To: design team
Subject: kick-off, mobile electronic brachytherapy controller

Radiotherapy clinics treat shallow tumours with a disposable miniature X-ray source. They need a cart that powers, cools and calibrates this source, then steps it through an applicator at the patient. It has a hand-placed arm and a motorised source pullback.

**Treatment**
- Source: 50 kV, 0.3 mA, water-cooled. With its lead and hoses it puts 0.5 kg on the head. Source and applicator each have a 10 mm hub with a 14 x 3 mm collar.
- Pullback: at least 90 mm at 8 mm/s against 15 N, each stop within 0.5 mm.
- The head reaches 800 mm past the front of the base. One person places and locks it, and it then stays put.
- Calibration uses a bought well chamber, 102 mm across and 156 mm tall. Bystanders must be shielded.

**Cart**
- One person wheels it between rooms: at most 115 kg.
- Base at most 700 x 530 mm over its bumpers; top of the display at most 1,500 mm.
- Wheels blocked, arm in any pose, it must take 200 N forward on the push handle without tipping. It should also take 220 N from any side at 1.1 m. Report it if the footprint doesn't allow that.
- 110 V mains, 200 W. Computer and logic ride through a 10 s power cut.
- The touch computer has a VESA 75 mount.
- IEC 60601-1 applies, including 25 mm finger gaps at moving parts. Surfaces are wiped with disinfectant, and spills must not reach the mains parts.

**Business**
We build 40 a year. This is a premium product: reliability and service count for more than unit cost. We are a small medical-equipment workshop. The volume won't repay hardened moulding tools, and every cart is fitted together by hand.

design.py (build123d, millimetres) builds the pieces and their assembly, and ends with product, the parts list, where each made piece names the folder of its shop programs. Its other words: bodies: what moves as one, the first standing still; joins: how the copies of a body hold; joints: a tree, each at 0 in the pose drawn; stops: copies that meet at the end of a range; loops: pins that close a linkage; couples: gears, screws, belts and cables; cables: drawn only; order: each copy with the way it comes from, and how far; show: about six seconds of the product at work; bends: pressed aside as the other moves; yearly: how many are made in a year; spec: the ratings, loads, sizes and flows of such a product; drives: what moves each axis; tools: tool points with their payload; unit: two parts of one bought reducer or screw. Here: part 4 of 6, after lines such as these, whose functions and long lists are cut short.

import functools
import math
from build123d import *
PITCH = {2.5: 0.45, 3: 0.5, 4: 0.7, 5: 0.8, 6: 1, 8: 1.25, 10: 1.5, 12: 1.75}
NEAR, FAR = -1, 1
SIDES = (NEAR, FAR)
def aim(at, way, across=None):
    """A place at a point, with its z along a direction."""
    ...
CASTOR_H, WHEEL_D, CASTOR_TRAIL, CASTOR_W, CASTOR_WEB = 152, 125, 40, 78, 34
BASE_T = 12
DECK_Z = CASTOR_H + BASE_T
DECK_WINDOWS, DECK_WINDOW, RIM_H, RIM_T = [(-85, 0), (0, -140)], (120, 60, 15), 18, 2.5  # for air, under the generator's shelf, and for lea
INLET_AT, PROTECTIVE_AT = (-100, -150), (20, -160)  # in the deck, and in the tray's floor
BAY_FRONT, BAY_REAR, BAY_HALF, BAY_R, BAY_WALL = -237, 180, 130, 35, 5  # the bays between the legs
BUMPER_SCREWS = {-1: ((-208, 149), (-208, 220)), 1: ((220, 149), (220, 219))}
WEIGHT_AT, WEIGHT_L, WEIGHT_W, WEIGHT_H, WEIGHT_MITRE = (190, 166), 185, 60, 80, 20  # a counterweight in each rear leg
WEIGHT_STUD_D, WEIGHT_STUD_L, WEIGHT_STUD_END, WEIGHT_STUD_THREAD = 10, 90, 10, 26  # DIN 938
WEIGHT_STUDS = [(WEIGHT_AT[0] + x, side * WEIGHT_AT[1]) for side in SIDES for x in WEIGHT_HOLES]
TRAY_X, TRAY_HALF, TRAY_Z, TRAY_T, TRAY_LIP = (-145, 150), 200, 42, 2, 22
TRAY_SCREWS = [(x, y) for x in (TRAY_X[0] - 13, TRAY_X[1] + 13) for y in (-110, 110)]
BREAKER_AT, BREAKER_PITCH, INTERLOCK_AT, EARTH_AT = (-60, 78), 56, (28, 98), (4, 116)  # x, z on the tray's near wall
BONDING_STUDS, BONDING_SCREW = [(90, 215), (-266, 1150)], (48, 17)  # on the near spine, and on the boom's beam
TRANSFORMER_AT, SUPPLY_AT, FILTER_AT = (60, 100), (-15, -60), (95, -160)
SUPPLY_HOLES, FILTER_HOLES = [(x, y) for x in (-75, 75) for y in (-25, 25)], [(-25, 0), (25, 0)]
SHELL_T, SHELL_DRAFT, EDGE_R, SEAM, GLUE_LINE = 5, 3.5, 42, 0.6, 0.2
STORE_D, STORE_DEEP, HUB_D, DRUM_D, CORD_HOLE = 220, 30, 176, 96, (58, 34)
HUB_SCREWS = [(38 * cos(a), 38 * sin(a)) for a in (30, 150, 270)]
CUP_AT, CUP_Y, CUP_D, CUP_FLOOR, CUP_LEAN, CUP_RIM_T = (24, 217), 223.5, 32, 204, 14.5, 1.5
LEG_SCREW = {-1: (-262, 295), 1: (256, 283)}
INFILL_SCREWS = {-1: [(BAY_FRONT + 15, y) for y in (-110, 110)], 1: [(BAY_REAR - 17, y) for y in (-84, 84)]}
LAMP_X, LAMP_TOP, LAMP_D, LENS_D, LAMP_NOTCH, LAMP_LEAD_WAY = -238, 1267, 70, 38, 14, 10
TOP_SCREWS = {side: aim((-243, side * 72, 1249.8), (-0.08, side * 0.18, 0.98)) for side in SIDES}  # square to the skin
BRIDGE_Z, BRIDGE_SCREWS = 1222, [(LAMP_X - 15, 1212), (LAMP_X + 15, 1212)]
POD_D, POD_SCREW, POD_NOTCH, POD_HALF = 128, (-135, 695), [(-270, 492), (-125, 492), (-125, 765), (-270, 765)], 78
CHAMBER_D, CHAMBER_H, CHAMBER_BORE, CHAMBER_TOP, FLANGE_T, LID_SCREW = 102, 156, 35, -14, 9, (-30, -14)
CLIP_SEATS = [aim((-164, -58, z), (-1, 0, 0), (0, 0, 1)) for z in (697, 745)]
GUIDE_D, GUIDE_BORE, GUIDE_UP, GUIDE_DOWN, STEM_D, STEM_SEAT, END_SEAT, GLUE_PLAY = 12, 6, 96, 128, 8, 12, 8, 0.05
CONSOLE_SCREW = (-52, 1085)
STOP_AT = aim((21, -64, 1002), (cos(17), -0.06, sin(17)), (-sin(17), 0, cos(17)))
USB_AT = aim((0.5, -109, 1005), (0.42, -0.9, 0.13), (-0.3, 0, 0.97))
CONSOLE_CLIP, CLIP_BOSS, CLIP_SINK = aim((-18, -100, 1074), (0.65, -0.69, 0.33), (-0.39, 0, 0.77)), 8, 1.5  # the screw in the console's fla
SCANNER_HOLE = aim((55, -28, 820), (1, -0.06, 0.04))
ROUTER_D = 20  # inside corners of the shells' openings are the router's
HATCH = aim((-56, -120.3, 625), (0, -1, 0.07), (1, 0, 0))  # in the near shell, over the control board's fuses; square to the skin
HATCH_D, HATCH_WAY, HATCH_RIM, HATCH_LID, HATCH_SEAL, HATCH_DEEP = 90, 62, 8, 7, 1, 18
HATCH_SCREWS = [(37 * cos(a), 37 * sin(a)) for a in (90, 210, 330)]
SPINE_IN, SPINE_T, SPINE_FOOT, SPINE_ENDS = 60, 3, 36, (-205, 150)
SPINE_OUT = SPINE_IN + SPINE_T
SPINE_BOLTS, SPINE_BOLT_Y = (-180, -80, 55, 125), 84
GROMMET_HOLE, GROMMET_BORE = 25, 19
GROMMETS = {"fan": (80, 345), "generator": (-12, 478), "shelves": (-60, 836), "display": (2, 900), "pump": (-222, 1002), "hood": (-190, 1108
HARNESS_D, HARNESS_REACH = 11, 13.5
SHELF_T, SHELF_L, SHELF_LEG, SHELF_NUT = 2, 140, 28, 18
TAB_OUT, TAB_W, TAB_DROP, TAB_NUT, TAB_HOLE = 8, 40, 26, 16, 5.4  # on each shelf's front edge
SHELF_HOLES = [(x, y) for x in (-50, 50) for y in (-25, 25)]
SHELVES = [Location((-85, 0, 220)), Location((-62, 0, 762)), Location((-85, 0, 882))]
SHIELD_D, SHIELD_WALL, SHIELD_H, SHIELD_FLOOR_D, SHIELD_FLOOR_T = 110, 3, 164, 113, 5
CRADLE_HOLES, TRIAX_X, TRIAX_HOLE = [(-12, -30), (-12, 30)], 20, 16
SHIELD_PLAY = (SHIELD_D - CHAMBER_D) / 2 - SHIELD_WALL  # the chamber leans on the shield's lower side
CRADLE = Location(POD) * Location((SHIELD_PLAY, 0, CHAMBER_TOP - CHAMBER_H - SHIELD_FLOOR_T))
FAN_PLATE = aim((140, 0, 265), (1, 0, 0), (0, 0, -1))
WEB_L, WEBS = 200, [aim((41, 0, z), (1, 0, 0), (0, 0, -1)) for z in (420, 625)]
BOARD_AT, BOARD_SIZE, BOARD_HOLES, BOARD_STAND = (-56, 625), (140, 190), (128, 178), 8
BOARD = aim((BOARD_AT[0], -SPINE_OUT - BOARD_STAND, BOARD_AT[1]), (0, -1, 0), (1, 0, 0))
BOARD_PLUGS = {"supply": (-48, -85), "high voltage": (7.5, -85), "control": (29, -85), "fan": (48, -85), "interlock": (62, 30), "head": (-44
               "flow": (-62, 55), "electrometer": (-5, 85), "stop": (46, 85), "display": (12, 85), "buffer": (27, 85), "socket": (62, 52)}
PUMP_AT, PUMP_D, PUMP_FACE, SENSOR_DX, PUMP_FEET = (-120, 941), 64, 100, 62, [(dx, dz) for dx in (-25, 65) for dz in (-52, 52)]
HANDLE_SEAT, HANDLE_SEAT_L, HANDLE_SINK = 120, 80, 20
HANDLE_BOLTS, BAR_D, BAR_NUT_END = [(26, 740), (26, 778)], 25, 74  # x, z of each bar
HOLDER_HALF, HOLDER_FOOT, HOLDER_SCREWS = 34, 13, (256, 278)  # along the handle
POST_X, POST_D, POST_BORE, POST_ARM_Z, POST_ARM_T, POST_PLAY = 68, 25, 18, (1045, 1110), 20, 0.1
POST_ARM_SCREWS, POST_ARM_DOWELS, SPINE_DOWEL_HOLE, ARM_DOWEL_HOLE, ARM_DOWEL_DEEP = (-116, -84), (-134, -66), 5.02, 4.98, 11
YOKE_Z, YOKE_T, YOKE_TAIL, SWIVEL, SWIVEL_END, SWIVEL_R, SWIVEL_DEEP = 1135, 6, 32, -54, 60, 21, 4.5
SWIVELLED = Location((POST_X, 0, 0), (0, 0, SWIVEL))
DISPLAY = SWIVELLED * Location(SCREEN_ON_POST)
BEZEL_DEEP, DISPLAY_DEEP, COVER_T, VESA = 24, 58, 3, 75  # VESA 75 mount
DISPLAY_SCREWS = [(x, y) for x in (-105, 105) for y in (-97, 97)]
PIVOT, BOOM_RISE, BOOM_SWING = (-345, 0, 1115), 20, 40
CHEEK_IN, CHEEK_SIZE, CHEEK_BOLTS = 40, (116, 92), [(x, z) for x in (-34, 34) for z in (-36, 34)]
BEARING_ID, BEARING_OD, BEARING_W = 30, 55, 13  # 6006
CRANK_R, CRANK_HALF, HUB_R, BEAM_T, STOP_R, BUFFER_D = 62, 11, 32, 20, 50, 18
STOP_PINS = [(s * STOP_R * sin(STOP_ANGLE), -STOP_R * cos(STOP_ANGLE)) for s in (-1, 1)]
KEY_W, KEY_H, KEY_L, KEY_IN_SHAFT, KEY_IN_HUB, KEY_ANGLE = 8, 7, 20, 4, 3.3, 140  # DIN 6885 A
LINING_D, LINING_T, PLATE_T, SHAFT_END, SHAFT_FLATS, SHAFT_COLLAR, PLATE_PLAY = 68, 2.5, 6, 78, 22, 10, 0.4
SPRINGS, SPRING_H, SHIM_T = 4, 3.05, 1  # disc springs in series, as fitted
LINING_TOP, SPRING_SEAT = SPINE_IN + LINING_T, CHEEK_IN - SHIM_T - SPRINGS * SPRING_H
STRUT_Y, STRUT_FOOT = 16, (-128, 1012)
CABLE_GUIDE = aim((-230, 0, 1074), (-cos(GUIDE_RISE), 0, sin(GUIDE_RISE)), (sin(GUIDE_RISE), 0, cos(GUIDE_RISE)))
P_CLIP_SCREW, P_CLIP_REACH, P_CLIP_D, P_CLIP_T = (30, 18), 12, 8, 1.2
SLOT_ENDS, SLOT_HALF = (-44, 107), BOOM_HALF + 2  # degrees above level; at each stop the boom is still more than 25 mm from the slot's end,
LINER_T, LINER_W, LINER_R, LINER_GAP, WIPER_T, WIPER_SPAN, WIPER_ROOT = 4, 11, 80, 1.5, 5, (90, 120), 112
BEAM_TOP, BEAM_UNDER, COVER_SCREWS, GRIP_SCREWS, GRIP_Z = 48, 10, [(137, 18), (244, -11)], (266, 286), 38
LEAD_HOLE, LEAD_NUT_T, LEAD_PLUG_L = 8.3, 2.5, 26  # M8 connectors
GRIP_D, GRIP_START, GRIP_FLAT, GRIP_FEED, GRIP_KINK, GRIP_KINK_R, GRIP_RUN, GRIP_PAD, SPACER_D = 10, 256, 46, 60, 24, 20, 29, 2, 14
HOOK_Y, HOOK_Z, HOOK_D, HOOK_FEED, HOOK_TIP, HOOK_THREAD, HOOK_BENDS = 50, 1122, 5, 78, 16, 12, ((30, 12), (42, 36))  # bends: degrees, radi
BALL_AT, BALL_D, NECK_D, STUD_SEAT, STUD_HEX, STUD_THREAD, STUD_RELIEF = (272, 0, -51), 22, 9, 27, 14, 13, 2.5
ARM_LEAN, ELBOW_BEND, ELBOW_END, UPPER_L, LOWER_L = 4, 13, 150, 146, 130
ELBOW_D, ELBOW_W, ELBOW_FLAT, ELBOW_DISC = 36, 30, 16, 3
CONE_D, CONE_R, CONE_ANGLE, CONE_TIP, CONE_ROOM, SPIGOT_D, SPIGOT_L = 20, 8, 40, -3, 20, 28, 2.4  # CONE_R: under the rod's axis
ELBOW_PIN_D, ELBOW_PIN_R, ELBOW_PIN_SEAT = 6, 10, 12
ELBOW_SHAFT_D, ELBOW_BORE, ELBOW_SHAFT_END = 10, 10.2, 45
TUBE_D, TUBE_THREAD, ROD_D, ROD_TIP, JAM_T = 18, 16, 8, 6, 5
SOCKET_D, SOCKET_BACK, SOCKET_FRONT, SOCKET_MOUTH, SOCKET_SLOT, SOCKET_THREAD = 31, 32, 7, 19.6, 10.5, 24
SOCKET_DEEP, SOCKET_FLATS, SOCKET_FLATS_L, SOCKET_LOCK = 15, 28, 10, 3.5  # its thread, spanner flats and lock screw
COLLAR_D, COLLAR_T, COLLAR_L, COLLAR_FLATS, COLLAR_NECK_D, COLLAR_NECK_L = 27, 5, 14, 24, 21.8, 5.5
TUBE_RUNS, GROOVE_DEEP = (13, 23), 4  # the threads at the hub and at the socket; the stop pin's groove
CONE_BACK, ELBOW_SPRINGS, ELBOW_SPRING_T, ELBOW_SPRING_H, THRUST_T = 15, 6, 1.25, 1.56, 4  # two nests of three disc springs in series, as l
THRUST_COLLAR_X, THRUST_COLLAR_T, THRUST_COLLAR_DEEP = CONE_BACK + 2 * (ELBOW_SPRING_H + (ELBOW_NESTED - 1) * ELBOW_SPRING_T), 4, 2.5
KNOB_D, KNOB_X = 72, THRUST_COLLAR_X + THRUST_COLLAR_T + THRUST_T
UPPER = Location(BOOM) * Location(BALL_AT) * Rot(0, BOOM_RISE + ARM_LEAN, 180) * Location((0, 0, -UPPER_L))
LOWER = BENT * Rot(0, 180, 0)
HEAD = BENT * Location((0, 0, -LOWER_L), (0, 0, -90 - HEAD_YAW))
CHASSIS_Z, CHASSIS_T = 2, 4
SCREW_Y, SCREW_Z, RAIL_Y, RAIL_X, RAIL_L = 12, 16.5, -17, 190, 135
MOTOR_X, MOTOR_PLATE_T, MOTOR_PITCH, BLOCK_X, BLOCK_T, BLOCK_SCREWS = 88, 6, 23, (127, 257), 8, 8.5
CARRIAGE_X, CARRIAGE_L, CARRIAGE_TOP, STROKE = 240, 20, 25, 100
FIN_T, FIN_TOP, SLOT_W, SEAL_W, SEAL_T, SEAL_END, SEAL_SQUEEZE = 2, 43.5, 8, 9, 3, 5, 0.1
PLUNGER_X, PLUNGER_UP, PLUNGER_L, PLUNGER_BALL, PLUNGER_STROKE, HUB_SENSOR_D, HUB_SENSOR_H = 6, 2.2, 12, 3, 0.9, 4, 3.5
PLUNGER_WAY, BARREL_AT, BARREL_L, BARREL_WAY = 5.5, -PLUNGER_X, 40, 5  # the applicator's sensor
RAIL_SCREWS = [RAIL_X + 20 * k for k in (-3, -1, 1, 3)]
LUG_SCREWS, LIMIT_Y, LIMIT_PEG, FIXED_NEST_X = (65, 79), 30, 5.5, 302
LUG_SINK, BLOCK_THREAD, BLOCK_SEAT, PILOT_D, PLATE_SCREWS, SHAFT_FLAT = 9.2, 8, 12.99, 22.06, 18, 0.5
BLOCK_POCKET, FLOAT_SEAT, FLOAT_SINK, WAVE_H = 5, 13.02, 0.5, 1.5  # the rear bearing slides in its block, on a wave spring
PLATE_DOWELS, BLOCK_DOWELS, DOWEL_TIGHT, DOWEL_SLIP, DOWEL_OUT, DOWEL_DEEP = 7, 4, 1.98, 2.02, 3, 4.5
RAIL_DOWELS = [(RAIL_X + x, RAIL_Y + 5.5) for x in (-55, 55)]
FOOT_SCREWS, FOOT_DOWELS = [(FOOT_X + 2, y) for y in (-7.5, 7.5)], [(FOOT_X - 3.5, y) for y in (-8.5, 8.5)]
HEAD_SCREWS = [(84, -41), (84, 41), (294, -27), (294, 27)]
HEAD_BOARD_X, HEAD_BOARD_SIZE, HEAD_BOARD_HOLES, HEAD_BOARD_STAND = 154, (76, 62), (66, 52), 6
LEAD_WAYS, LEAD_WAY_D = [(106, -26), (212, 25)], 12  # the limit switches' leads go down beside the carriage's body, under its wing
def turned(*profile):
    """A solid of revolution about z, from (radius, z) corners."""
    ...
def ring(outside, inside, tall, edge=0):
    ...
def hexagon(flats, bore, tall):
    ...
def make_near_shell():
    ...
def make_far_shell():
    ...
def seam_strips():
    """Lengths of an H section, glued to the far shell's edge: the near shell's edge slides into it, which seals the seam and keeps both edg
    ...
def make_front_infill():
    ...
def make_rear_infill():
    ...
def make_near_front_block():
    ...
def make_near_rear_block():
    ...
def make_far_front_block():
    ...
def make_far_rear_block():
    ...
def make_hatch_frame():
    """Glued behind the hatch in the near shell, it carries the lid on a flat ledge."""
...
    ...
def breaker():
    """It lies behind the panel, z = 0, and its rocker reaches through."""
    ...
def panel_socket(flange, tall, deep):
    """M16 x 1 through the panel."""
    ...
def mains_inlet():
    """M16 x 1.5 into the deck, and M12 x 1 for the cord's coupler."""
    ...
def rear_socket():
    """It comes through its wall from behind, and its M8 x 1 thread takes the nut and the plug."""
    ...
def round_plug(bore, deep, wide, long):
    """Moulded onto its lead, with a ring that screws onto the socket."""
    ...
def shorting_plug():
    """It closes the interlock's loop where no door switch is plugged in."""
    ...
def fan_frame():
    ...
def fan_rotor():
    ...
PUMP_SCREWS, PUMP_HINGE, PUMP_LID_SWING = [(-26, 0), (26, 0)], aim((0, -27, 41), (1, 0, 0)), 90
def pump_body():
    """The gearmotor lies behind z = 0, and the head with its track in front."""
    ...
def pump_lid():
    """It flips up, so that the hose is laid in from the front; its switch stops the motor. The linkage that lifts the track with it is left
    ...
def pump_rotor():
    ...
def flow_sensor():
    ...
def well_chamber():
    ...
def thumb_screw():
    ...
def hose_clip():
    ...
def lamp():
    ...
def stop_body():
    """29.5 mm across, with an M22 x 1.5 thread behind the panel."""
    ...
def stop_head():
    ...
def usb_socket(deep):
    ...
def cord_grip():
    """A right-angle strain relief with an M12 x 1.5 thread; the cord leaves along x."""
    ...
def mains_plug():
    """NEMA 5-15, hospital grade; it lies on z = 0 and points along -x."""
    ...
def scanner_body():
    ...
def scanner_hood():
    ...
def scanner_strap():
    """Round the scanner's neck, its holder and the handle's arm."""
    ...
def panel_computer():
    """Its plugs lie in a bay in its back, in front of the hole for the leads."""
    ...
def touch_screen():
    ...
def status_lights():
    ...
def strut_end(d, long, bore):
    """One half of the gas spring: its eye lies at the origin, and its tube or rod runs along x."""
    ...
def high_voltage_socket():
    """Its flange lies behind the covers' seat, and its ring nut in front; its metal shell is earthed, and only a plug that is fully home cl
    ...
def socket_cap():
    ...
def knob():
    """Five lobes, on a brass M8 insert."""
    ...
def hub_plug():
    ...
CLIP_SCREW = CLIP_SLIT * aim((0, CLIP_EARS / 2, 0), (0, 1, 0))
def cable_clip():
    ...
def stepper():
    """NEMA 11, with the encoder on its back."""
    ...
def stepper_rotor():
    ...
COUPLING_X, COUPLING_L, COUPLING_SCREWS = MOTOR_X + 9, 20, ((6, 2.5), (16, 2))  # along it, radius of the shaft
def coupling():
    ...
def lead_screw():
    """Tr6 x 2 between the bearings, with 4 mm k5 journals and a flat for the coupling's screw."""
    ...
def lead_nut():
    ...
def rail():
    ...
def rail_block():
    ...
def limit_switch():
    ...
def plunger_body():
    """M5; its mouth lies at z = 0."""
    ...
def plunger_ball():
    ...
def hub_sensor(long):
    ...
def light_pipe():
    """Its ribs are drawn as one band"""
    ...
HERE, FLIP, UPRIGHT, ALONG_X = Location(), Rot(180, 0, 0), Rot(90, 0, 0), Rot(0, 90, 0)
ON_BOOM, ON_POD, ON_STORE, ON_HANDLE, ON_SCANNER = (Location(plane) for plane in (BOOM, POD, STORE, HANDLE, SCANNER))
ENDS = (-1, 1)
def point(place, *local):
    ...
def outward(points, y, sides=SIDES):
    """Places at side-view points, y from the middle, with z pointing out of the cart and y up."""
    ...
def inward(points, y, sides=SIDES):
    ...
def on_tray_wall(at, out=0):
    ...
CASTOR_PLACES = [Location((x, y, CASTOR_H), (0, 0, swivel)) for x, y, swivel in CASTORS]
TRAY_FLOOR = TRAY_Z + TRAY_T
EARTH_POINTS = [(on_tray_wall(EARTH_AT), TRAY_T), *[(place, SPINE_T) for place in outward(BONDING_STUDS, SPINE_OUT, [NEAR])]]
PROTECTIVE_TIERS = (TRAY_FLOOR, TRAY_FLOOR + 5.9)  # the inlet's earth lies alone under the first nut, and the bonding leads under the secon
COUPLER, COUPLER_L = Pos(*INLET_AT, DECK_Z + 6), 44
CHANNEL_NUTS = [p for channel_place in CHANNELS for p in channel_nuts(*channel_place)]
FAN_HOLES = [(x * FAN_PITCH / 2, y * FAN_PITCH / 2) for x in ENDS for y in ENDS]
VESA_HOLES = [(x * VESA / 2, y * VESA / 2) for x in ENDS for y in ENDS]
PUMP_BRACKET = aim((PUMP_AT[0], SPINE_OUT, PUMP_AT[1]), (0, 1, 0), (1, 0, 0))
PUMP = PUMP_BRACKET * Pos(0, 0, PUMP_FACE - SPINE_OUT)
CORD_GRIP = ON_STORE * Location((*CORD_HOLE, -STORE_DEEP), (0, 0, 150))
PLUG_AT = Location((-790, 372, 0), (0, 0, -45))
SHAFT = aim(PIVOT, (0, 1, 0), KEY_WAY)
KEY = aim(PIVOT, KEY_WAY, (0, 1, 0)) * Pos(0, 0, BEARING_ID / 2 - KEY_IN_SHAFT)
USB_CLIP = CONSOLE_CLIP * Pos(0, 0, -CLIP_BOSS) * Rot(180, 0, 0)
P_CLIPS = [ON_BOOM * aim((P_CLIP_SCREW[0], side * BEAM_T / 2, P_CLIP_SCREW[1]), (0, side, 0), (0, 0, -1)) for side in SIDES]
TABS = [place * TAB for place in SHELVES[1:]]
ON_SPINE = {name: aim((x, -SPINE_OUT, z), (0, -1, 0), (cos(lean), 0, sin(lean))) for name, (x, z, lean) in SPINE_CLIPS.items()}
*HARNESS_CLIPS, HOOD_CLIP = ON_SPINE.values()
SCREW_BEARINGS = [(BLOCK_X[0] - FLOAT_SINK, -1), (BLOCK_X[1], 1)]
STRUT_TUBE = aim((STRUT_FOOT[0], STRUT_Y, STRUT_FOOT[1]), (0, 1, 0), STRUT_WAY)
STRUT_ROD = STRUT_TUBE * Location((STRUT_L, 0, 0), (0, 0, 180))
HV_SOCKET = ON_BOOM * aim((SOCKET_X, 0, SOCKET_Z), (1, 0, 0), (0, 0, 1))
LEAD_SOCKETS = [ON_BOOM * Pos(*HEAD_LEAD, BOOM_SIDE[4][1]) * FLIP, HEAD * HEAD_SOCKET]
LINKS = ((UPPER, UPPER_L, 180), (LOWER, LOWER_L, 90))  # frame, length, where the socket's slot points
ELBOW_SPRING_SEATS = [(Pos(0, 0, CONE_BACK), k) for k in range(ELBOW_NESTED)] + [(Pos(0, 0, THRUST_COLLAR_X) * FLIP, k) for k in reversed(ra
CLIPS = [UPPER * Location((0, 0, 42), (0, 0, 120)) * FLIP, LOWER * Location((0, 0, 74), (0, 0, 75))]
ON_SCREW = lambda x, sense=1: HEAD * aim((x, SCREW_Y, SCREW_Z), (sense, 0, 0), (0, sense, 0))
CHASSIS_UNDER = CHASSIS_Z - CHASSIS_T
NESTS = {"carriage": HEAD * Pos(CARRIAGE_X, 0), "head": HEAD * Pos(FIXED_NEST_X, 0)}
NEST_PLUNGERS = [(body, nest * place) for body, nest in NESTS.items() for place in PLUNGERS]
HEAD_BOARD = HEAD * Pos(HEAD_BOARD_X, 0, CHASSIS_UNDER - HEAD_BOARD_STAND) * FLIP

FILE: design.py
if __name__ == "__main__":
    strips = seam_strips()
    assembly = Compound(children=[
        Pos(0, 0, CASTOR_H) * make_base_plate(),  # Base plate-1
        *[place * castor_stem() for place in CASTOR_PLACES],  # Castor stem
        *[place * castor_body() for place in CASTOR_PLACES],  # Castor body
        *[place * castor_pedal() for place in CASTOR_PLACES],  # Castor pedal
        *[place * ON_AXLE * castor_wheels() for place in CASTOR_PLACES],  # Castor wheels
        *[place * ON_AXLE * turn * Pos(0, 0, CASTOR_WEB / 2 + 0.5) * castor_tyre() for place in CASTOR_PLACES for turn in (HERE, FLIP)],  # Castor tyre
        HERE * make_near_front_bumper(),  # Near front bumper-1
        HERE * make_near_rear_bumper(),  # Near rear bumper-1
        HERE * make_far_front_bumper(),  # Far front bumper-1
        HERE * make_far_rear_bumper(),  # Far rear bumper-1
        *[Pos(x, side * y, CASTOR_H - 3) * FLIP * screw("ISO7380", 5, 12) for end in ENDS for side in SIDES for x, y in BUMPER_SCREWS[end]],  # Bumper screw
        *[Pos(WEIGHT_AT[0], side * WEIGHT_AT[1], DECK_Z + WEIGHT_H / 2) * turn * make_counterweight() for side, turn in zip(SIDES, (FLIP, HERE))],  # Counterweight
        *[Pos(*p, DECK_Z) * weight_stud() for p in WEIGHT_STUDS],  # Counterweight stud
        *[Pos(*p, DECK_Z + WEIGHT_H) * hexagon(16, WEIGHT_STUD_D, 8.4) for p in WEIGHT_STUDS],  # Counterweight nut

        HERE * make_tray(),  # Tray-1
        *[Pos(*p, CASTOR_H - TRAY_T) * FLIP * screw("ISO4762", 5, 12) for p in TRAY_SCREWS],  # Tray screw
        Pos(*TRANSFORMER_AT, TRAY_FLOOR) * transformer(),  # Isolation transformer-1
        Pos(*TRANSFORMER_AT, TRAY_Z) * FLIP * screw("ISO7380", 8, 20),  # Transformer screw-1
        Pos(*SUPPLY_AT, TRAY_FLOOR) * module((215, 115, 30), SUPPLY_HOLES, 4, 7),  # Power supply-1
        Pos(*FILTER_AT, TRAY_FLOOR) * module((66, 44, 32), FILTER_HOLES, 4, 7),  # Mains filter-1
        *[Pos(at[0] + x, at[1] + y, TRAY_Z) * FLIP * screw("ISO7380", 4, 8) for at, holes in ((SUPPLY_AT, SUPPLY_HOLES), (FILTER_AT, FILTER_HOLES)) for x, y in holes],  # Supply screw
        on_tray_wall(BREAKER_AT, -TRAY_T) * breaker(),  # Mains breaker-1
        *[on_tray_wall(BREAKER_AT) * Pos(end * BREAKER_PITCH / 2, 0) * screw("ISO7380", 3, 8) for end in ENDS],  # Breaker screw
        on_tray_wall(INTERLOCK_AT) * panel_socket(19, 6, 14),  # Interlock socket-1
        on_tray_wall(INTERLOCK_AT, 6) * shorting_plug(),  # Interlock plug-1
        *[place * Pos(0, 0, -wall) * FLIP * hexagon_bolt(10, 6, 16, 4) for place, wall in EARTH_POINTS],  # Earth stud
        *[place * ring(11, 6.4, 0.7) for place, _ in EARTH_POINTS],  # Earth washer
        *[place * Pos(0, 0, 0.7) * hexagon(10, 6, 5.2) for place, _ in EARTH_POINTS],  # Earth nut
        Pos(*PROTECTIVE_AT, TRAY_Z) * turned((0, 0), (3, 0), (3, 19.4), (2.4, 20), (0, 20)),  # Protective earth stud-1
        *[Pos(*PROTECTIVE_AT, z) * ring(11, 6.4, 0.7) for z in PROTECTIVE_TIERS],  # Protective earth washer
        *[Pos(*PROTECTIVE_AT, z + 0.7) * hexagon(10, 6, 5.2) for z in PROTECTIVE_TIERS],  # Protective earth nut
        *[place * FLIP * hexagon(19, 16, 2.5) for place in (on_tray_wall(INTERLOCK_AT, -TRAY_T), PUMP * Pos(SENSOR_DX, 0, -SHELF_T), USB_AT * Pos(0, 0, -5), SCANNER_HOLE * Pos(0, 0, -SHELL_T))],  # Panel nut
        *[Pos(*p, DECK_Z) * make_deck_rim() for p in DECK_WINDOWS],  # Deck rim
        Pos(*INLET_AT, DECK_Z) * mains_inlet(),  # Mains inlet-1
        COUPLER * round_plug(12, 8.5, 20, COUPLER_L),  # Mains coupler-1

        HERE * make_near_spine(),  # Near spine-1
        HERE * make_far_spine(),  # Far spine-1
        *[Pos(x, side * SPINE_BOLT_Y, DECK_Z + SPINE_T) * screw("ISO4762", 8, 14) for side in SIDES for x in SPINE_BOLTS],  # Spine bolt
        *[place * make_shelf() for place in SHELVES],  # Shelf
        CRADLE * make_chamber_cradle(),  # Chamber cradle-1
        FAN_PLATE * make_fan_plate(),  # Fan plate-1
        *[place * make_mast_web() for place in WEBS],  # Mast web
        *[place * clinch_nut() for place in inward(CHANNEL_NUTS, SPINE_IN - SHELF_T)],  # Clinch nut
        *[place * screw("ISO7380", 5, 8) for place in outward(CHANNEL_NUTS, SPINE_OUT)],  # Shelf screw
        *[place * Pos(0, 0, -SHELF_T) * FLIP * clinch_nut(4, TAB_HOLE, 7.9) for place in TABS],  # Tab nut
        *[place * Pos(0, 0, 2 * P_CLIP_T) * screw("ISO7380", 4, 8) for place in TABS],  # Tab screw
        *[place * grommet(GROMMET_HOLE, SPINE_T, GROMMET_BORE, 1.6) for place in outward(GROMMETS.values(), SPINE_OUT, [NEAR]) + outward([GROMMETS["pump"]], SPINE_OUT, [FAR])],  # Spine grommet
        *[place * p_clip(HARNESS_D, HARNESS_REACH) for place in HARNESS_CLIPS],  # Harness clip
        *[place * Pos(0, 0, 2 * P_CLIP_T) * screw("ISO7380", 4, 6) for place in ON_SPINE.values()],  # Harness screw
        SHELVES[0] * high_voltage_module(),  # High-voltage module-1
        SHELVES[1] * module((120, 90, 60), SHELF_HOLES, 5),  # Electrometer-1
        SHELVES[2] * module((116, 70, 32), SHELF_HOLES, 5),  # Buffer module-1
        CRADLE * make_shield_floor(),  # Shield floor-1
        CRADLE * Pos(0, 0, SHIELD_FLOOR_T) * make_shield_tube(),  # Shield tube-1
        CRADLE * make_shield_cap(),  # Shield cap-1
        *[CRADLE * Pos(*p, -SHELF_T) * FLIP * screw("ISO7380", 5, 6) for p in CRADLE_HOLES],  # Shield screw
        CRADLE * Pos(-SHIELD_PLAY, 0, SHIELD_FLOOR_T) * well_chamber(),  # Well chamber-1
        *[place * Pos(*p, -SHELF_T) * FLIP * screw("ISO7380", 5, 10) for place in SHELVES for p in SHELF_HOLES],  # Module screw
        FAN_PLATE * fan_frame(),  # Fan frame-1
        FAN_PLATE * fan_rotor(),  # Fan rotor-1
        *[FAN_PLATE * Pos(*p, 25) * screw("ISO7380", 4, 35) for p in FAN_HOLES],  # Fan screw
        *[FAN_PLATE * Pos(*p, -SHELF_T) * FLIP * lock_nut() for p in FAN_HOLES],  # Fan nut
        *[place * standoff(BOARD_STAND) for place in outward(board_posts(), SPINE_OUT, [NEAR])],  # Board standoff
        BOARD * make_control_board(),  # Control board-1
        *[place * screw("ISO7380", 3, 6) for place in outward(board_posts(), SPINE_OUT + BOARD_STAND + 1.6, [NEAR])],  # Board screw
        *[place * clinch_nut() for place in inward(pump_nuts(), SPINE_IN, [FAR])],  # Bracket nut
        PUMP_BRACKET * make_pump_bracket(),  # Pump bracket-1
        *[PUMP_BRACKET * Pos(*p, SHELF_T) * screw("ISO7380", 5, 8) for p in PUMP_FEET],  # Bracket screw
        PUMP * pump_body(),  # Pump-1
        PUMP * pump_rotor(),  # Pump rotor-1
        PUMP * pump_lid(),  # Pump lid-1
        *[PUMP * Pos(*p, -SHELF_T) * FLIP * screw("ISO7380", 4, 10) for p in PUMP_SCREWS],  # Pump screw
        PUMP * Pos(SENSOR_DX, 0) * flow_sensor(),  # Flow sensor-1
        *[place * make_shell_post() for place in outward([CUP_AT], SPINE_OUT)],  # Shell post
        *[place * screw("ISO4762", 6, 16) for place in inward([CUP_AT], SPINE_IN)],  # Shell post screw
        *[aim((x, 0, z), (0, 1, 0)) * make_handle_bar() for x, z in HANDLE_BOLTS],  # Handle bar
        *[place * hexagon(24, 16, 8) for place in outward(HANDLE_BOLTS, SPINE_OUT)],  # Bar nut

        HERE * make_near_shell(),  # Near shell-1
        HERE * make_far_shell(),  # Far shell-1
        HERE * strips[0],  # Nose seam strip-1
        HERE * strips[1],  # Front seam strip-1
        HERE * strips[2],  # Crown seam strip-1
        HERE * strips[3],  # Rear seam strip-1
        *[place * ring(ROUTER_D + 0.4, 13.6, 22) for place in outward(HANDLE_BOLTS, HANDLE_SEAT - 22.5)],  # Bar bush
        PUMP * Pos(0, 0, 6) * ring(PUMP_D + 4.6, PUMP_D - 1.5, 10),  # Pump seal-1
        PUMP * Pos(SENSOR_DX, 0, 6) * ring(34.6, 29.2, 10),  # Sensor seal-1
        *[place * make_screw_cup() for place in outward([CUP_AT], CUP_FLOOR)],  # Screw cup
        *[place * ring(12, 6.4, 1.6) for place in outward([CUP_AT], CUP_FLOOR + 3)],  # Cup washer
        *[place * screw("ISO4762", 6, 16) for place in outward([CUP_AT], CUP_FLOOR + 4.6)],  # Cup screw
        HERE * make_near_front_block(),  # Near front block-1
        HERE * make_near_rear_block(),  # Near rear block-1
        HERE * make_far_front_block(),  # Far front block-1
        HERE * make_far_rear_block(),  # Far rear block-1
        HERE * make_hatch_frame(),  # Hatch frame-1
        HATCH * Pos(0, 0, -HATCH_LID - HATCH_SEAL) * make_hatch_gasket(),  # Hatch gasket-1
        HATCH * make_fuse_hatch(),  # Fuse hatch-1
        *[HATCH * Pos(*p, -0.4) * screw("WOOD", 3.5, 16) for p in HATCH_SCREWS],  # Hatch screw
        HERE * make_near_slot_liner(),  # Near slot liner-1
        HERE * make_far_slot_liner(),  # Far slot liner-1
        *[slot_end(SLOT_ENDS[1]) * Pos(sum(WIPER_SPAN) / 2, side * SLOT_HALF / 2, -WIPER_T) * make_slot_wiper() for side in SIDES],  # Slot wiper
        HERE * make_front_infill(),  # Front infill-1
        HERE * make_rear_infill(),  # Rear infill-1
        *[Pos(*p, DECK_Z + 5) * hexagon_bolt(8, 5, 16, 3.5) for end in ENDS for p in INFILL_SCREWS[end]],  # Infill screw
        *[place * screw("TAPPING", 3.5, 16) for place in inward(LEG_SCREW.values(), BAY_HALF)],  # Leg screw
        HERE * make_lamp_bridge(),  # Lamp bridge-1

        *[place * screw("TAPPING", 3.5, 13) for place in outward(BRIDGE_SCREWS, SPINE_OUT)],  # Bridge screw
        *[place * Pos(0, 0, -0.4) * screw("WOOD", 3.5, 16) for place in TOP_SCREWS.values()],  # Top screw
        HERE * make_lamp_bezel(),  # Lamp bezel-1
        *[Pos(LAMP_X, side * 9, LAMP_TOP - 8) * screw("TAPPING", 2.9, 13) for side in SIDES],  # Bezel screw
        Pos(LAMP_X, 0, LAMP_TOP - 5) * lamp(),  # Radiation lamp-1
        ON_STORE * make_cord_hub(),  # Cord hub-1
        *[ON_STORE * Pos(*p, -STORE_DEEP - SHELL_T) * FLIP * screw("TAPPING", 3.5, 16) for p in HUB_SCREWS],  # Hub screw
        CORD_GRIP * cord_grip(),  # Cord grip-1
        CORD_GRIP * Pos(0, 0, -SHELL_T) * FLIP * hexagon(15, 12, 2.8),  # Cord grip nut-1
        PLUG_AT * mains_plug(),  # Mains plug-1
        SCANNER_HOLE * usb_socket(12),  # Scanner socket-1

        HERE * make_chamber_pod(),  # Chamber pod-1
        *[place * screw("TAPPING", 3.5, 13) for place in outward([POD_SCREW], SPINE_OUT)],  # Pod screw
        *[place * hose_clip() for place in CLIP_SEATS],  # Hose clip
        ON_POD * Pos(0, 0, CHAMBER_TOP) * make_insert_flange(),  # Insert flange-1
        ON_POD * Pos(0, 0, CHAMBER_TOP) * make_insert_tube(),  # Insert tube-1
        ON_POD * Pos(0, 0, -GUIDE_DOWN) * make_insert_stem(),  # Insert stem-1
        ON_POD * Pos(0, 0, GUIDE_UP - END_SEAT) * make_insert_cap(),  # Insert cap-1
        ON_POD * Pos(0, 0, -GUIDE_DOWN) * make_insert_foot(),  # Insert foot-1
        ON_POD * make_chamber_lid(),  # Chamber lid-1
        ON_POD * Pos(*LID_SCREW) * thumb_screw(),  # Thumb screw-1

        HERE * make_console(),  # Console-1
        aim((POST_X + POST_D + 6, 0, POST_ARM_Z[0] + POST_ARM_T / 2), (1, 0, 0)) * screw("ISO7380", 5, 16),  # Console screw-1
        *[place * screw("TAPPING", 3.5, 13) for place in outward([CONSOLE_SCREW], SPINE_OUT)],  # Console side screw
        STOP_AT * stop_body(),  # Stop button body-1
        STOP_AT * stop_head(),  # Stop button head-1
        STOP_AT * Pos(0, 0, -5) * FLIP * ring(29, 22, 6),  # Stop button nut-1
        USB_AT * usb_socket(22),  # USB socket-1
        CONSOLE_CLIP * Pos(0, 0, -CLIP_SINK) * screw("ISO7380", 4, 16),  # Flank screw-1
        USB_CLIP * Pos(0, 0, 2 * P_CLIP_T) * lock_nut(),  # Flank nut-1
        ON_HANDLE * make_handle(),  # Handle-1
        *[ON_HANDLE * place * Pos(0, 0, 1.12 * 8 - HANDLE_SINK / 2) * screw("ISO10642", 8, 35) for place in handle_bolt_places()],  # Handle bolt
        ON_SCANNER * make_scanner_holder(),  # Scanner holder-1
        *[ON_HANDLE * handle_top(along) * Pos(0, 0, HOLDER_FOOT) * screw("ISO7380", 4, 20) for along in HOLDER_SCREWS],  # Holder screw
        ON_SCANNER * scanner_body(),  # Scanner-1
        ON_SCANNER * scanner_hood(),  # Scanner hood-1
        HERE * scanner_strap(),  # Scanner strap-1

        *[Pos(0, 0, z) * make_post_arm() for z in POST_ARM_Z],  # Post arm
        *[place * screw("ISO4762", 6, 16) for place in outward(on_post_arms(POST_ARM_SCREWS), SPINE_OUT)],  # Post arm screw
        *[place * dowel(5, 12) for place in inward(on_post_arms(POST_ARM_DOWELS), SPINE_OUT)],  # Post arm dowel
        Pos(POST_X, 0, POST_ARM_Z[1] + POST_ARM_T) * make_thrust_washer(),  # Thrust washer-1
        aim((POST_X + (POST_D - POST_PLAY) / 2 - 1 + 12, 0, POST_ARM_Z[1] + POST_ARM_T / 2), (1, 0, 0)) * screw("ISO4026", 5, 12),  # Swivel brake screw-1
        SWIVELLED * make_display_post(),  # Display post-1
        SWIVELLED * make_yoke(),  # Yoke-1
        SWIVELLED * Pos(-SWIVEL_R, 0, YOKE_Z + YOKE_T) * screw("ISO4762", 6, 14),  # Swivel stop screw-1
        DISPLAY * make_display_back(),  # Display back-1
        DISPLAY * make_display_bezel(),  # Display bezel-1
        DISPLAY * panel_computer(),  # Panel computer-1
        DISPLAY * touch_screen(),  # Touch screen-1
        DISPLAY * Pos(0, 0, -COVER_T - 1) * make_screen_gasket(),  # Screen gasket-1
        DISPLAY * status_lights(),  # Status lights-1
        *[DISPLAY * Pos(*p, -BEZEL_DEEP - 4) * FLIP * screw("TAPPING", 3.5, 13) for p in DISPLAY_SCREWS],  # Display screw
        *[DISPLAY * Pos(*p, -DISPLAY_DEEP - YOKE_T) * FLIP * screw("ISO7380", 4, 25) for p in VESA_HOLES],  # VESA screw

        *[place * make_cheek() for place in inward(at_pivot([(0, 0)]), CHEEK_IN)],  # Cheek
        *[place * screw("ISO4762", 6, 20) for place in outward(at_pivot(CHEEK_BOLTS), SPINE_OUT)],  # Cheek bolt
        *[place * bearing_ring(True) for place in outward(at_pivot([(0, 0)]), CHEEK_IN)],  # Shoulder outer ring
        *[place * bearing_ring(False) for place in outward(at_pivot([(0, 0)]), CHEEK_IN)],  # Shoulder inner ring
        *[aim((x, 0, z), (0, 1, 0)) * make_stop_pin() for x, z in at_pivot(STOP_PINS)],  # Stop pin
        *[aim((x, -BEAM_T / 2, z), (0, 1, 0)) * ring(BUFFER_D, 11.6, BEAM_T) for x, z in at_pivot(STOP_PINS)],  # Shoulder buffer
        SHAFT * make_shoulder_shaft(),  # Shoulder shaft-1
        SHAFT * Pos(0, 0, BEAM_T / 2) * make_hub_spacer(),  # Hub spacer-1
        KEY * parallel_key(),  # Shoulder key-1
        KEY * Pos(0, 0, KEY_H + 12) * screw("ISO4026", 6, 12),  # Key screw-1
        CABLE_GUIDE * make_cable_guide(),  # Cable guide-1
        *[place * screw("ISO7380", 4, 12) for place in outward(guide_screws(), SPINE_OUT)],  # Guide screw
        SHAFT * Pos(0, 0, SPINE_IN) * make_shoulder_lining(),  # Shoulder lining-1
        SHAFT * Pos(0, 0, LINING_TOP) * make_pressure_plate(),  # Pressure plate-1
        *[SHAFT * Pos(0, 0, SPRING_SEAT + k * SPRING_H) * turn * disc_spring(63, 31, 1.8, SPRING_H) for k in range(1, SPRINGS, 2) for turn in (FLIP, HERE)],  # Shoulder disc spring
        *[SHAFT * Pos(0, 0, z - SHIM_T) * ring(38, BEARING_ID + 0.1, SHIM_T) for z in (SPRING_SEAT, CHEEK_IN)],  # Spring shim
        SHAFT * Pos(0, 0, LINING_TOP + PLATE_T) * slotted_nut(),  # Shoulder nut-1
        STRUT_TUBE * Pos(0, 0, 6) * make_strut_post(),  # Strut post-1
        STRUT_TUBE * Pos(0, 0, SPINE_OUT - STRUT_Y) * screw("ISO4762", 8, 16),  # Strut post screw-1
        STRUT_TUBE * strut_end(15, 130, 6.2),  # Gas spring tube-1
        STRUT_ROD * strut_end(6, 125, 0),  # Gas spring rod-1
        *[place * shoulder_screw() for place in (STRUT_TUBE * Pos(0, 0, 6) * FLIP, STRUT_ROD * Pos(0, 0, -6))],  # Strut screw
        *[place * Pos(0, 0, z) * ring(10, 6.2, 2.9) for place in (STRUT_TUBE, STRUT_ROD) for z in (-5.95, 3.05)],  # Strut spacer
        aim((PIVOT[0] - CHEEK_SIZE[0] / 2 + HOOK_THREAD - 1, HOOK_Y, HOOK_Z), (0, 1, 0), (-1, 0, 0)) * make_bag_hook(),  # Bag hook-1

        ON_BOOM * UPRIGHT * make_boom_beam(),  # Boom beam-1
        ON_BOOM * outward([BONDING_SCREW], BEAM_T / 2, [NEAR])[0] * screw("ISO7380", 4, 8),  # Bonding screw-1
        *[place * p_clip() for place in [*P_CLIPS, USB_CLIP, *TABS, HOOD_CLIP]],  # P-clip
        *[place * Pos(0, 0, 2 * P_CLIP_T) * screw("ISO7380", 4, 10) for place in P_CLIPS],  # P-clip screw
        ON_BOOM * make_near_boom_cover(),  # Near boom cover-1
        ON_BOOM * make_far_boom_cover(),  # Far boom cover-1
        *[ON_BOOM * place * screw("ISO4762", 4, 12) for place in outward(COVER_SCREWS, BEAM_T / 2 + 4)],  # Cover screw
        *[ON_BOOM * place * make_grip_spacer() for place in outward([(x, GRIP_Z) for x in GRIP_SCREWS], BEAM_T / 2)],  # Grip spacer
        ON_BOOM * Pos(GRIP_START, 0, GRIP_Z) * make_loop_grip(),  # Loop grip-1
        *[ON_BOOM * place * screw("ISO7380", 5, 35) for place in outward([(x, GRIP_Z) for x in GRIP_SCREWS], GRIP_HALF + 0.2 * GRIP_D)],  # Grip screw
        HV_SOCKET * high_voltage_socket(),  # High-voltage socket-1
        HV_SOCKET * ring(26, 20, 3, 0.3),  # Socket nut-1
        HV_SOCKET * Pos(0, 0, 3) * socket_cap(),  # Socket cap-1
        *[place * rear_socket() for place in LEAD_SOCKETS],  # Head lead socket
        *[place * hexagon(10, 8, LEAD_NUT_T) for place in LEAD_SOCKETS],  # Head lead nut
        *[place * Pos(0, 0, LEAD_NUT_T) * round_plug(8, 6, 10, LEAD_PLUG_L) for place in LEAD_SOCKETS],  # Head lead plug

        *[place * make_ball_stud() for place in (ON_BOOM * Pos(BALL_AT), HEAD * FLIP)],  # Ball stud
        *[frame * Location((0, 0, long), (0, 0, slot)) * make_ball_socket() for frame, long, slot in LINKS],  # Ball socket
        *[frame * Location((0, 0, long), (0, 0, slot)) * LOCK_SCREW * Pos(0, 0, (COLLAR_NECK_D - SOCKET_D) / 2 + 4) * screw("ISO4026", 3, 4) for frame, long, slot in LINKS],  # Socket lock screw
        *[frame * Pos(0, 0, long) * make_ball_cup() for frame, long, _ in LINKS],  # Ball cup
        *[frame * Pos(0, 0, long - SOCKET_BACK) * make_adjusting_collar() for frame, long, _ in LINKS],  # Adjusting collar
        *[frame * Pos(0, 0, z) * hexagon(19, TUBE_THREAD, JAM_T) for frame, long, _ in LINKS for z in (ELBOW_FLAT, long - SOCKET_BACK - COLLAR_T - JAM_T)],  # Jam nut
        UPPER * make_upper_tube(),  # Upper tube-1
        LOWER * make_lower_tube(),  # Lower tube-1
        UPPER * make_upper_rod(),  # Upper rod-1
        LOWER * make_lower_rod(),  # Lower rod-1
        UPPER * make_upper_hub(),  # Upper hub-1
        LOWER * make_lower_hub(),  # Lower hub-1
        UPPER * ALONG_X * Pos(0, 0, -ELBOW_W / 2 - ELBOW_DISC) * make_elbow_lining(),  # Elbow lining-1
        UPPER * ELBOW_PIN * Pos(0, 0, -ELBOW_PIN_SEAT) * hardened_dowel(ELBOW_PIN_D, 16),  # Elbow pin-1
        UPPER * ALONG_X * make_elbow_shaft(),  # Elbow shaft-1
        UPPER * ALONG_X * make_elbow_cone(),  # Elbow cone-1
        *[UPPER * ALONG_X * seat * Pos(0, 0, k * ELBOW_SPRING_T) * disc_spring(CONE_D, ELBOW_BORE, ELBOW_SPRING_T, ELBOW_SPRING_H) for seat, k in ELBOW_SPRING_SEATS],  # Elbow disc spring
        UPPER * ALONG_X * Pos(0, 0, THRUST_COLLAR_X) * make_thrust_collar(),  # Thrust collar-1
        UPPER * ALONG_X * Pos(0, 0, KNOB_X - THRUST_T) * ring(19, 8.1, THRUST_T, 0.2),  # Knob bearing-1
        UPPER * ALONG_X * Pos(0, 0, KNOB_X) * knob(),  # Knob-1
        LOWER * ALONG_X * Pos(0, 0, ELBOW_W / 2) * hub_plug(),  # Hub plug-1
        *[place * cable_clip() for place in CLIPS],  # Cable clip
        *[place * CLIP_SCREW * screw("ISO4762", 3, 10) for place in CLIPS],  # Clip screw

        HEAD * UPRIGHT * make_head_lug(),  # Head lug-1
        HEAD * Pos(0, 0, CHASSIS_UNDER) * make_head_chassis(),  # Head chassis-1
        *[HEAD * Pos(x, 0, CHASSIS_Z) * screw("ISO10642", 4, 16) for x in LUG_SCREWS],  # Lug screw
        *[HEAD * Pos(*p, CHASSIS_Z + (1.5 if p in RAIL_DOWELS else DOWEL_OUT) - 6) * dowel(2, 6) for p in chassis_dowels()],  # Chassis dowel
        *[HEAD * Pos(*p, CHASSIS_Z) * grommet(LEAD_WAY_D, CHASSIS_T, 9, 1.6) for p in LEAD_WAYS],  # Chassis grommet
        ON_SCREW(MOTOR_X) * make_motor_plate(),  # Motor plate-1
        ON_SCREW(MOTOR_X) * stepper(),  # Stepper motor-1
        ON_SCREW(MOTOR_X) * stepper_rotor(),  # Stepper rotor-1
        *[ON_SCREW(MOTOR_X + MOTOR_PLATE_T) * Pos(x * MOTOR_PITCH / 2, y * MOTOR_PITCH / 2) * screw("ISO4762", 2.5, 8) for x in ENDS for y in ENDS],  # Motor screw
        ON_SCREW(COUPLING_X) * coupling(),  # Coupling-1
        *[ON_SCREW(COUPLING_X) * aim((0, r - SHAFT_FLAT + 4, z), (0, 1, 0)) * screw("ISO4026", 3, 4) for z, r in COUPLING_SCREWS],  # Coupling screw
        ON_SCREW(BLOCK_X[0]) * make_floating_block(),  # Floating block-1
        ON_SCREW(BLOCK_X[1], -1) * make_bearing_block(),  # Bearing block-1
        ON_SCREW(BLOCK_X[0] - FLOAT_SINK - BLOCK_POCKET, -1) * wave_spring(12.7, 10.3, 0.25, WAVE_H),  # Wave spring-1
        *[ON_SCREW(x, end) * ring(13, 7, 5, 0.3) for x, end in SCREW_BEARINGS],  # Screw outer ring
        *[ON_SCREW(x, end) * ring(6.9, 4, 5, 0.2) for x, end in SCREW_BEARINGS],  # Screw inner ring
        *[ON_SCREW(x, -end) * ring(18, 9, 2) for x, end in zip(BLOCK_X, ENDS)],  # End buffer
        *[HEAD * Pos(*p, CHASSIS_UNDER) * FLIP * screw("ISO7380", 3, 10) for p in block_screws()],  # Block screw
        ON_SCREW(BLOCK_X[0]) * lead_screw(),  # Lead screw-1
        ON_SCREW(CARRIAGE_X + CARRIAGE_L / 2) * lead_nut(),  # Lead nut-1
        HEAD * Pos(RAIL_X, RAIL_Y, CHASSIS_Z) * rail(),  # Rail-1
        HEAD * Pos(CARRIAGE_X, RAIL_Y, CHASSIS_Z) * rail_block(),  # Rail block-1
        *[HEAD * Pos(x, RAIL_Y, CHASSIS_Z + 3) * screw("ISO4762", 3, 8) for x in RAIL_SCREWS],  # Rail screw
        HEAD * Pos(CARRIAGE_X, 0) * make_carriage(),  # Carriage-1
        *[HEAD * Pos(CARRIAGE_X + x, y, CARRIAGE_FLANGE) * screw("ISO4762", 3, 8) for x, y in CARRIAGE_SCREWS],  # Carriage screw
        *[HEAD * Pos(*p, CHASSIS_Z) * limit_switch() for p in LIMITS],  # Limit switch
        *[HEAD * Pos(*p, CHASSIS_Z + 4) * screw("ISO4762", 3, 8) for p in LIMITS],  # Limit screw
        *[HEAD * Pos(*p, CHASSIS_UNDER) * FLIP * standoff(HEAD_BOARD_STAND) for p in head_board_posts()],  # Head standoff
        HEAD_BOARD * make_head_board(),  # Head board-1
        *[HEAD * Pos(*p, CHASSIS_UNDER - HEAD_BOARD_STAND - 1.6) * FLIP * screw("ISO7380", 3, 6) for p in head_board_posts()],  # Head board screw
        HEAD * make_head_top(),  # Head top-1
        HEAD * make_head_bottom(),  # Head bottom-1
        *[HEAD * Pos(SLOT_AT) * Pos(0, side * (SEAL_W / 2 - SEAL_SQUEEZE), -SEAL_T) * make_slot_seal() for side in SIDES],  # Slot seal
        *[HEAD * Pos(*p, CHASSIS_UNDER - 2.5) * FLIP * screw("TAPPING", 2.9, 16) for p in HEAD_SCREWS[:2]],  # Head screw
        *[HEAD * Pos(*p, CHASSIS_UNDER - 2.5) * FLIP * screw("TAPPING", 2.9, 16) for p in HEAD_SCREWS[2:]],  # Nose screw
        NESTS["carriage"] * make_source_nest(),  # Source nest-1
        *[NESTS["carriage"] * place * screw("ISO4762", 3, 8) for place in NEST_SCREW_PLACES],  # Nest screw
        NESTS["head"] * make_applicator_nest(),  # Applicator nest-1
        *[HEAD * Pos(*p, CHASSIS_UNDER) * FLIP * screw("ISO7380", 3, 12) for p in FOOT_SCREWS],  # Foot screw
        *[place * plunger_body() for _, place in NEST_PLUNGERS],  # Plunger body
        *[place * plunger_ball() for _, place in NEST_PLUNGERS],  # Plunger ball
        NESTS["carriage"] * HUB_SENSOR * hub_sensor(HUB_SENSOR_H),  # Hub sensor-1
        NESTS["carriage"] * LIGHT_PIPE * light_pipe(),  # Light pipe-1
        NESTS["head"] * BARREL_TOP * hub_sensor(BARREL_L),  # Applicator sensor-1
    ])


# ---------------------------------------------------------------- product
CREAM, DARK, BLACK = "#e2ddcb paint", "#3f423f paint", "#161616 plastic"
STEEL, ALU, SHEET_ALU, ACETAL, LINING = "mild steel S235", "aluminium 6061-T6", "aluminium 5052-H32", "acetal (POM)", "phenolic laminate"


def made(material, finish, *names, **more):
    return {name: {"folder": name.lower().replace(" ", "_"), "material": material, "finish": finish, **more} for name in names}


def standard(size, *names, **more):
    return {name: {"bought": size, **more} for name in names}


def unit(name, bought, material, finish, grams, *threads, **more):
    return {name: {"bought": bought, "material": material, "finish": finish, "grams": grams, **({"threads": list(threads)} if threads else {}), **more}}


def thread(male, d, start, end, pitch=None):
    """Between two points, or between two heights on the z axis."""
    start, end = (list(p) if isinstance(p, (tuple, list)) else [0, 0, p] for p in (start, end))
    return {"male": male, "d": d, "pitch": pitch or PITCH[d], "from": start, "to": end}


def holes_up(points, d, deep, z=0):
    return [thread(False, d, (*p, z), (*p, z + deep)) for p in points]


def copies(name, *numbers):
    """Copies by number: one number gives the first so many, and a pair gives that run."""
    first, last = numbers if len(numbers) == 2 else (1, numbers[0])
    return [f"{name}-{k}" for k in range(first, last + 1)]


def one(*names):
    return [f"{name}-1" for name in names]

def put(names, coming=None, travel=None, **more):
    return {"put": [names] if isinstance(names, str) else names, **({"from": list(coming), "travel": travel} if coming else {}), **more}


def group(name, *steps):
    return {"group": name, "steps": list(steps)}


def cable(d, finish, *through):
    """Points on the cart, or (body, place, x, y, z) on something that moves."""
    return {"d": d, "finish": finish, "through": [[p[0], point(p[1], *p[2:])] if isinstance(p[0], str) else ["cart", list(p)] for p in through]}


def plug(name, up=9):
    return point(BOARD, *BOARD_PLUGS[name], up)


CASTOR, STOP_BUTTON, SCANNER_UNIT = "twin-wheel medical castor 125, M12 stem, total lock, 100 kg", "emergency stop button 22 mm, 38 mm head, twist release, 2 NC", "barcode scanner 5 V 1 W"
FAN, PUMP_UNIT, PANEL = "axial fan with brushless motor, 80 x 25, 24 V 2 W", "flip-top peristaltic pump on a DC gear motor 24 V 10 W, 100 rpm, with 5 V tacho and lid switch", "panel computer with 10.4 inch touch screen, 24 V 25 W, VESA 75"
STRUT, STEPPER = "gas spring 6/15 with flat eyes, 165 to 265 long, 200 N", "NEMA 11 stepper motor 28 x 32, 0.67 A, 0.06 N m, with 500-line encoder"
PLUNGER = "spring ball plunger M5 x 12, stainless, 0.9 stroke, 6 to 12 N"
RAIL, LEAD_SCREW, BEARING = "profile rail and carriage miniature 9, 135 long, 1.86 kN", "lead screw Tr6 x 2 with anti-backlash nut", "ball bearing 6006-2RS, 30 x 55 x 13"


def tube_threads(link):
    return [thread(True, TUBE_THREAD, CONE_D / 2 + 1, CONE_D / 2 + 13, 1), thread(True, TUBE_THREAD, link - 21 - TUBE_RUNS[1], link - 22, 1)]


PIECES = {
    **made("ABS", CREAM, "Near shell", "Far shell"),
    **made("PA12", CREAM, "Front infill", "Rear infill", "Chamber pod", "Chamber lid", "Console", "Lamp bezel", "Cord hub", "Screw cup", "Display bezel", "Display back",
           "Near boom cover", "Far boom cover", "Head top", "Head bottom", "Near slot liner", "Far slot liner", "Fuse hatch"),
    **made(ACETAL, "#e2ddcb plastic", "Source nest", "Applicator nest"), **made("acrylic", "clear", "Insert foot"),
    **made("PA12", "white plastic", "Near front block", "Near rear block", "Far front block", "Far rear block", "Lamp bridge", "Deck rim", "Hatch frame"),
    **made("PA12", DARK, "Near front bumper", "Near rear bumper", "Far front bumper", "Far rear bumper"),
    **made("PA12", "#1c1c1c paint", "Scanner holder"),
    **made(STEEL, DARK, "Base plate"), **made("steel DC01", "#2b2d2e paint", "Tray"), **made(STEEL, "zinc steel", "Near spine", "Far spine", "Shield tube", "Shield floor", "Shield cap", "Counterweight"),
    **made(SHEET_ALU, "aluminium", "Shelf", "Chamber cradle", "Fan plate", "Pump bracket", "Mast web"),
    **made(ALU, "aluminium", "Insert stem", "Grip spacer", "Shell post", "Hub spacer", "Post arm", "Head chassis", "Motor plate", "Bearing block", "Floating block", "Carriage"),
    **made(ALU, "aluminium", "Cheek", threads=[thread(False, HOOK_D, *[(-CHEEK_SIZE[0] / 2 + x, HOOK_Z - PIVOT[2], CHEEK_IN - HOOK_Y) for x in (0, HOOK_THREAD)])]),
    **made(ALU, "aluminium", "Boom beam", threads=[thread(False, 10, (BALL_AT[0], STUD_PAD, 0), (BALL_AT[0], STUD_PAD + STUD_DEEP, 0))]),
    **made(ALU, CREAM, "Head lug", threads=[thread(False, 10, (0, -STUD_SEAT, 0), (0, -STUD_SEAT - 13, 0))]),
    **made("stainless steel 303", "stainless steel", "Strut post", "Insert flange"), **made("alloy steel 42CrMo4", "zinc steel", "Stop pin"),
    **made("alloy steel 42CrMo4", "zinc steel", "Handle bar", threads=[thread(True, 16, end * SPINE_OUT, end * BAR_NUT_END, 1.5) for end in ENDS]),
    **made("stainless steel 303", "stainless steel", "Shoulder shaft", threads=[thread(True, 25, LINING_TOP + PLATE_T - 1, SHAFT_END, 1.5)]),
    **made("stainless steel 304", "stainless steel", "Insert tube", "Pressure plate"),
    **made("stainless steel 304", "stainless steel", "Bag hook", threads=[thread(True, HOOK_D, (0, 0, 0), (HOOK_THREAD, 0, 0))]),
    **made(ACETAL, "white plastic", "Insert cap", "Thrust washer", "Cable guide"),
    **made("aluminium A356", "#4a4d48 paint", "Handle"), **made(ALU, "#4d4439 paint", "Loop grip"),
    **made("stainless steel 304", "stainless steel", "Display post"), **made("stainless steel 304", CREAM, "Yoke"),
    **made(LINING, "#b5622a plastic", "Shoulder lining", "Elbow lining"), **made("foam", "#e2ddcb plastic", "Slot seal", "Slot wiper"), **made("foam", "black rubber", "Screen gasket", "Hatch gasket"),
    **made("stainless steel 420", "stainless steel", "Ball stud", threads=[thread(True, 10, STUD_SEAT + STUD_RELIEF, STUD_SEAT + STUD_THREAD)]),
    **made("aluminium 7075-T6", "black anodised", "Ball socket", threads=[thread(False, SOCKET_THREAD, -SOCKET_BACK, SOCKET_DEEP - SOCKET_BACK, 1.5)]),
    **made("stainless steel 303", "stainless steel", "Adjusting collar", threads=[thread(True, SOCKET_THREAD, COLLAR_NECK_L, COLLAR_L, 1.5), thread(False, TUBE_THREAD, -COLLAR_T, COLLAR_L, 1)]),
    **made("aluminium 7075-T6", "black anodised", "Upper tube", threads=tube_threads(UPPER_L)),
    **made("aluminium 7075-T6", "black anodised", "Lower tube", threads=tube_threads(LOWER_L)),
    **made("aluminium 7075-T6", "black anodised", "Upper hub", "Lower hub", threads=[thread(False, TUBE_THREAD, CONE_D / 2, ELBOW_FLAT, 1)]),
    **made("stainless steel 420", "stainless steel", "Upper rod", "Lower rod", "Ball cup"),
    **made("alloy steel 42CrMo4", "blackened steel", "Elbow cone", "Thrust collar"), **made("alloy steel 42CrMo4", "blackened steel", "Elbow shaft", threads=[thread(True, 8, KNOB_X - 2, ELBOW_SHAFT_END)]),
    **made("FR4", "green", "Control board", "Head board"),

    **unit("Castor stem", CASTOR, "zinc steel", "#d9d5c5 plastic", 130, thread(True, 12, 0, BASE_T)), **unit("Castor body", CASTOR, "PA6", "#d9d5c5 plastic", 330),
    **unit("Castor pedal", CASTOR, "PA6", "#262626 plastic", 20), **unit("Castor wheels", CASTOR, "PA6", "#d0ccbc plastic", 300), **unit("Castor tyre", CASTOR, "TPU", "#2c2d2b plastic", 60),
    **unit("Counterweight stud", "double-end stud DIN 938 M10 x 90, class 8.8", "steel", "zinc steel", 61, thread(True, WEIGHT_STUD_D, -WEIGHT_STUD_END, 0), thread(True, WEIGHT_STUD_D, WEIGHT_STUD_L - WEIGHT_STUD_THREAD, WEIGHT_STUD_L)),
    **unit("Isolation transformer", "toroidal isolation transformer 110 V to 110 V, 600 VA, potted centre, thermal fuse", "copper", "#202020 plastic", 6500, thread(False, 8, 0, 22)),
    **unit("Power supply", "enclosed medical power supply 110 V to 24 V 200 W", "aluminium", "aluminium", 660, *holes_up(SUPPLY_HOLES, 4, 7)),
    **unit("Mains filter", "medical mains filter 250 V 6 A", "steel", "zinc steel", 160, *holes_up(FILTER_HOLES, 4, 7)),
    **unit("Mains breaker", "two-pole rocker switch and circuit breaker 250 V 6 A", "PA6", BLACK, 70, *holes_up([(end * BREAKER_PITCH / 2, 0) for end in ENDS], 3, -8)),
    **unit("Interlock socket", "M12 circular panel socket, 4 poles, 24 V, M16x1 mount", "zinc", "chrome", 12, thread(True, 16, -14, 0, 1), thread(False, 12, 6, 1, 1)),
    **unit("Interlock plug", "M12 shorting plug, 4 poles", "PA6", BLACK, 4, thread(True, 12, -4.5, 0, 1)),
    **unit("Earth washer", "toothed lock washer DIN 6798 A 6.4", "spring steel", "zinc steel", 0.4), **unit("Protective earth washer", "toothed lock washer DIN 6798 A 6.4", "spring steel", "zinc steel", 0.4),
    **unit("Mains inlet", "M12 power panel connector with pins, S-coded, 2 poles and earth, 250 V 12 A, M16x1.5 mount", "zinc", "chrome", 22, thread(True, 16, -BASE_T, 0, 1.5), thread(True, 12, 6, 14, 1)),
    **unit("Mains coupler", "M12 power cable coupler, S-coded, 2 poles and earth, 250 V 12 A", "PA6", BLACK, 18, thread(False, 12, 0, 8.5, 1)),
    **unit("Panel nut", "hex lock nut M16x1, 19 across flats, 2.5 high", "brass", "nickel", 3, thread(False, 16, 0, 2.5, 1)),
    **unit("High-voltage module", "potted X-ray generator module 24 V 100 W, 50 kV 1 mA, with filament supply, set values and monitors 0 to 10 V", "aluminium", "aluminium", 5000, *holes_up(SHELF_HOLES, 5, 10)),
    **unit("Electrometer", "electrometer module 24 V 5 W, 300 V bias", "steel", "#8d9094 paint", 1200, *holes_up(SHELF_HOLES, 5, 10)),
    **unit("Buffer module", "supercapacitor buffer module 24 V 3 A, 500 J", "aluminium", "#2f4f7f paint", 350, *holes_up(SHELF_HOLES, 5, 10)),
    **unit("Well chamber", "well ionisation chamber 102 x 156, 35 bore", "aluminium", "white paint", 2700),
    **unit("Fan frame", FAN, "PBT-GF30", BLACK, 55), **unit("Fan rotor", FAN, "PBT-GF30", BLACK, 30),
    **unit("Pump", PUMP_UNIT, "PA6", "#3a3d40 plastic", 420, *holes_up(PUMP_SCREWS, 4, 10)), **unit("Pump rotor", PUMP_UNIT, ACETAL, "white plastic", 20), **unit("Pump lid", PUMP_UNIT, "PC", "clear", 7),
    **unit("Flow sensor", "clamp-on flow sensor 24 V 0.5 W, for 6 mm tube", "PA6", "#3a3d40 plastic", 35, thread(True, 16, -12, 0, 1)),
    **unit("Board standoff", "brass hexagon pillar M3 x 8, with 4 mm stud", "brass", "brass", 1.8, thread(True, 3, -4, 0), thread(False, 3, BOARD_STAND, BOARD_STAND - 5)),
    **unit("Head standoff", "brass hexagon pillar M3 x 6, with 4 mm stud", "brass", "brass", 1.4, thread(True, 3, -4, 0), thread(False, 3, HEAD_BOARD_STAND, HEAD_BOARD_STAND - 5)),
    **unit("Radiation lamp", "LED signal lamp 38 mm, red, 24 V 0.5 W, self-adhesive", "PC", "#b3202a plastic", 12),
    **unit("Cord grip", "right-angle cord grip M12x1.5 for 7 mm cord", "PA6", "#9a9a94 plastic", 9, thread(True, 12, -12, 0, 1.5)),
    **unit("Cord grip nut", "hex lock nut M12x1.5, 15 across flats, 2.8 high", "brass", "nickel", 2, thread(False, 12, 0, 2.8, 1.5)),
    **unit("Mains plug", "hospital-grade mains plug NEMA 5-15, 125 V 15 A", "PVC", "#9a9a94 plastic", 50),
    **unit("Scanner socket", "USB A panel socket 5 V, short, M16x1, with a JST XH header behind", "PA6", BLACK, 7, thread(True, 16, -12, 0, 1)),
    **unit("Nose seam strip", "H-section seam strip for 5 mm sheet, 50 long", "rubber EPDM", "#e2ddcb plastic", 2), **unit("Front seam strip", "H-section seam strip for 5 mm sheet, 410 long", "rubber EPDM", "#e2ddcb plastic", 16),
    **unit("Crown seam strip", "H-section seam strip for 5 mm sheet, 230 long", "rubber EPDM", "#e2ddcb plastic", 9), **unit("Rear seam strip", "H-section seam strip for 5 mm sheet, 630 long", "rubber EPDM", "#e2ddcb plastic", 24),
    **unit("Bar bush", "rubber sleeve 13.6 x 20.4 x 22, 60 Shore A", "rubber EPDM", "grey rubber", 4),
    **unit("Pump seal", "rubber sealing ring 62.5 x 68.6 x 10", "rubber EPDM", "grey rubber", 6), **unit("Sensor seal", "rubber sealing ring 29.2 x 34.6 x 10", "rubber EPDM", "grey rubber", 3),
    **unit("Chassis grommet", "rubber grommet 12 x 9", "rubber", "black rubber", 1), **unit("Spine grommet", "rubber grommet 25 x 19, for 3 mm sheet", "rubber", "black rubber", 2),
    **unit("Harness clip", "nylon P-clip for an 11 mm bundle, 10 wide, M4", "PA6", BLACK, 1),
    **unit("Head lead socket", "M8 circular panel connector, 5 poles, 30 V 3 A, rear mount", "brass", "nickel", 5, thread(True, 8, -COVER_T, 8, 1)),
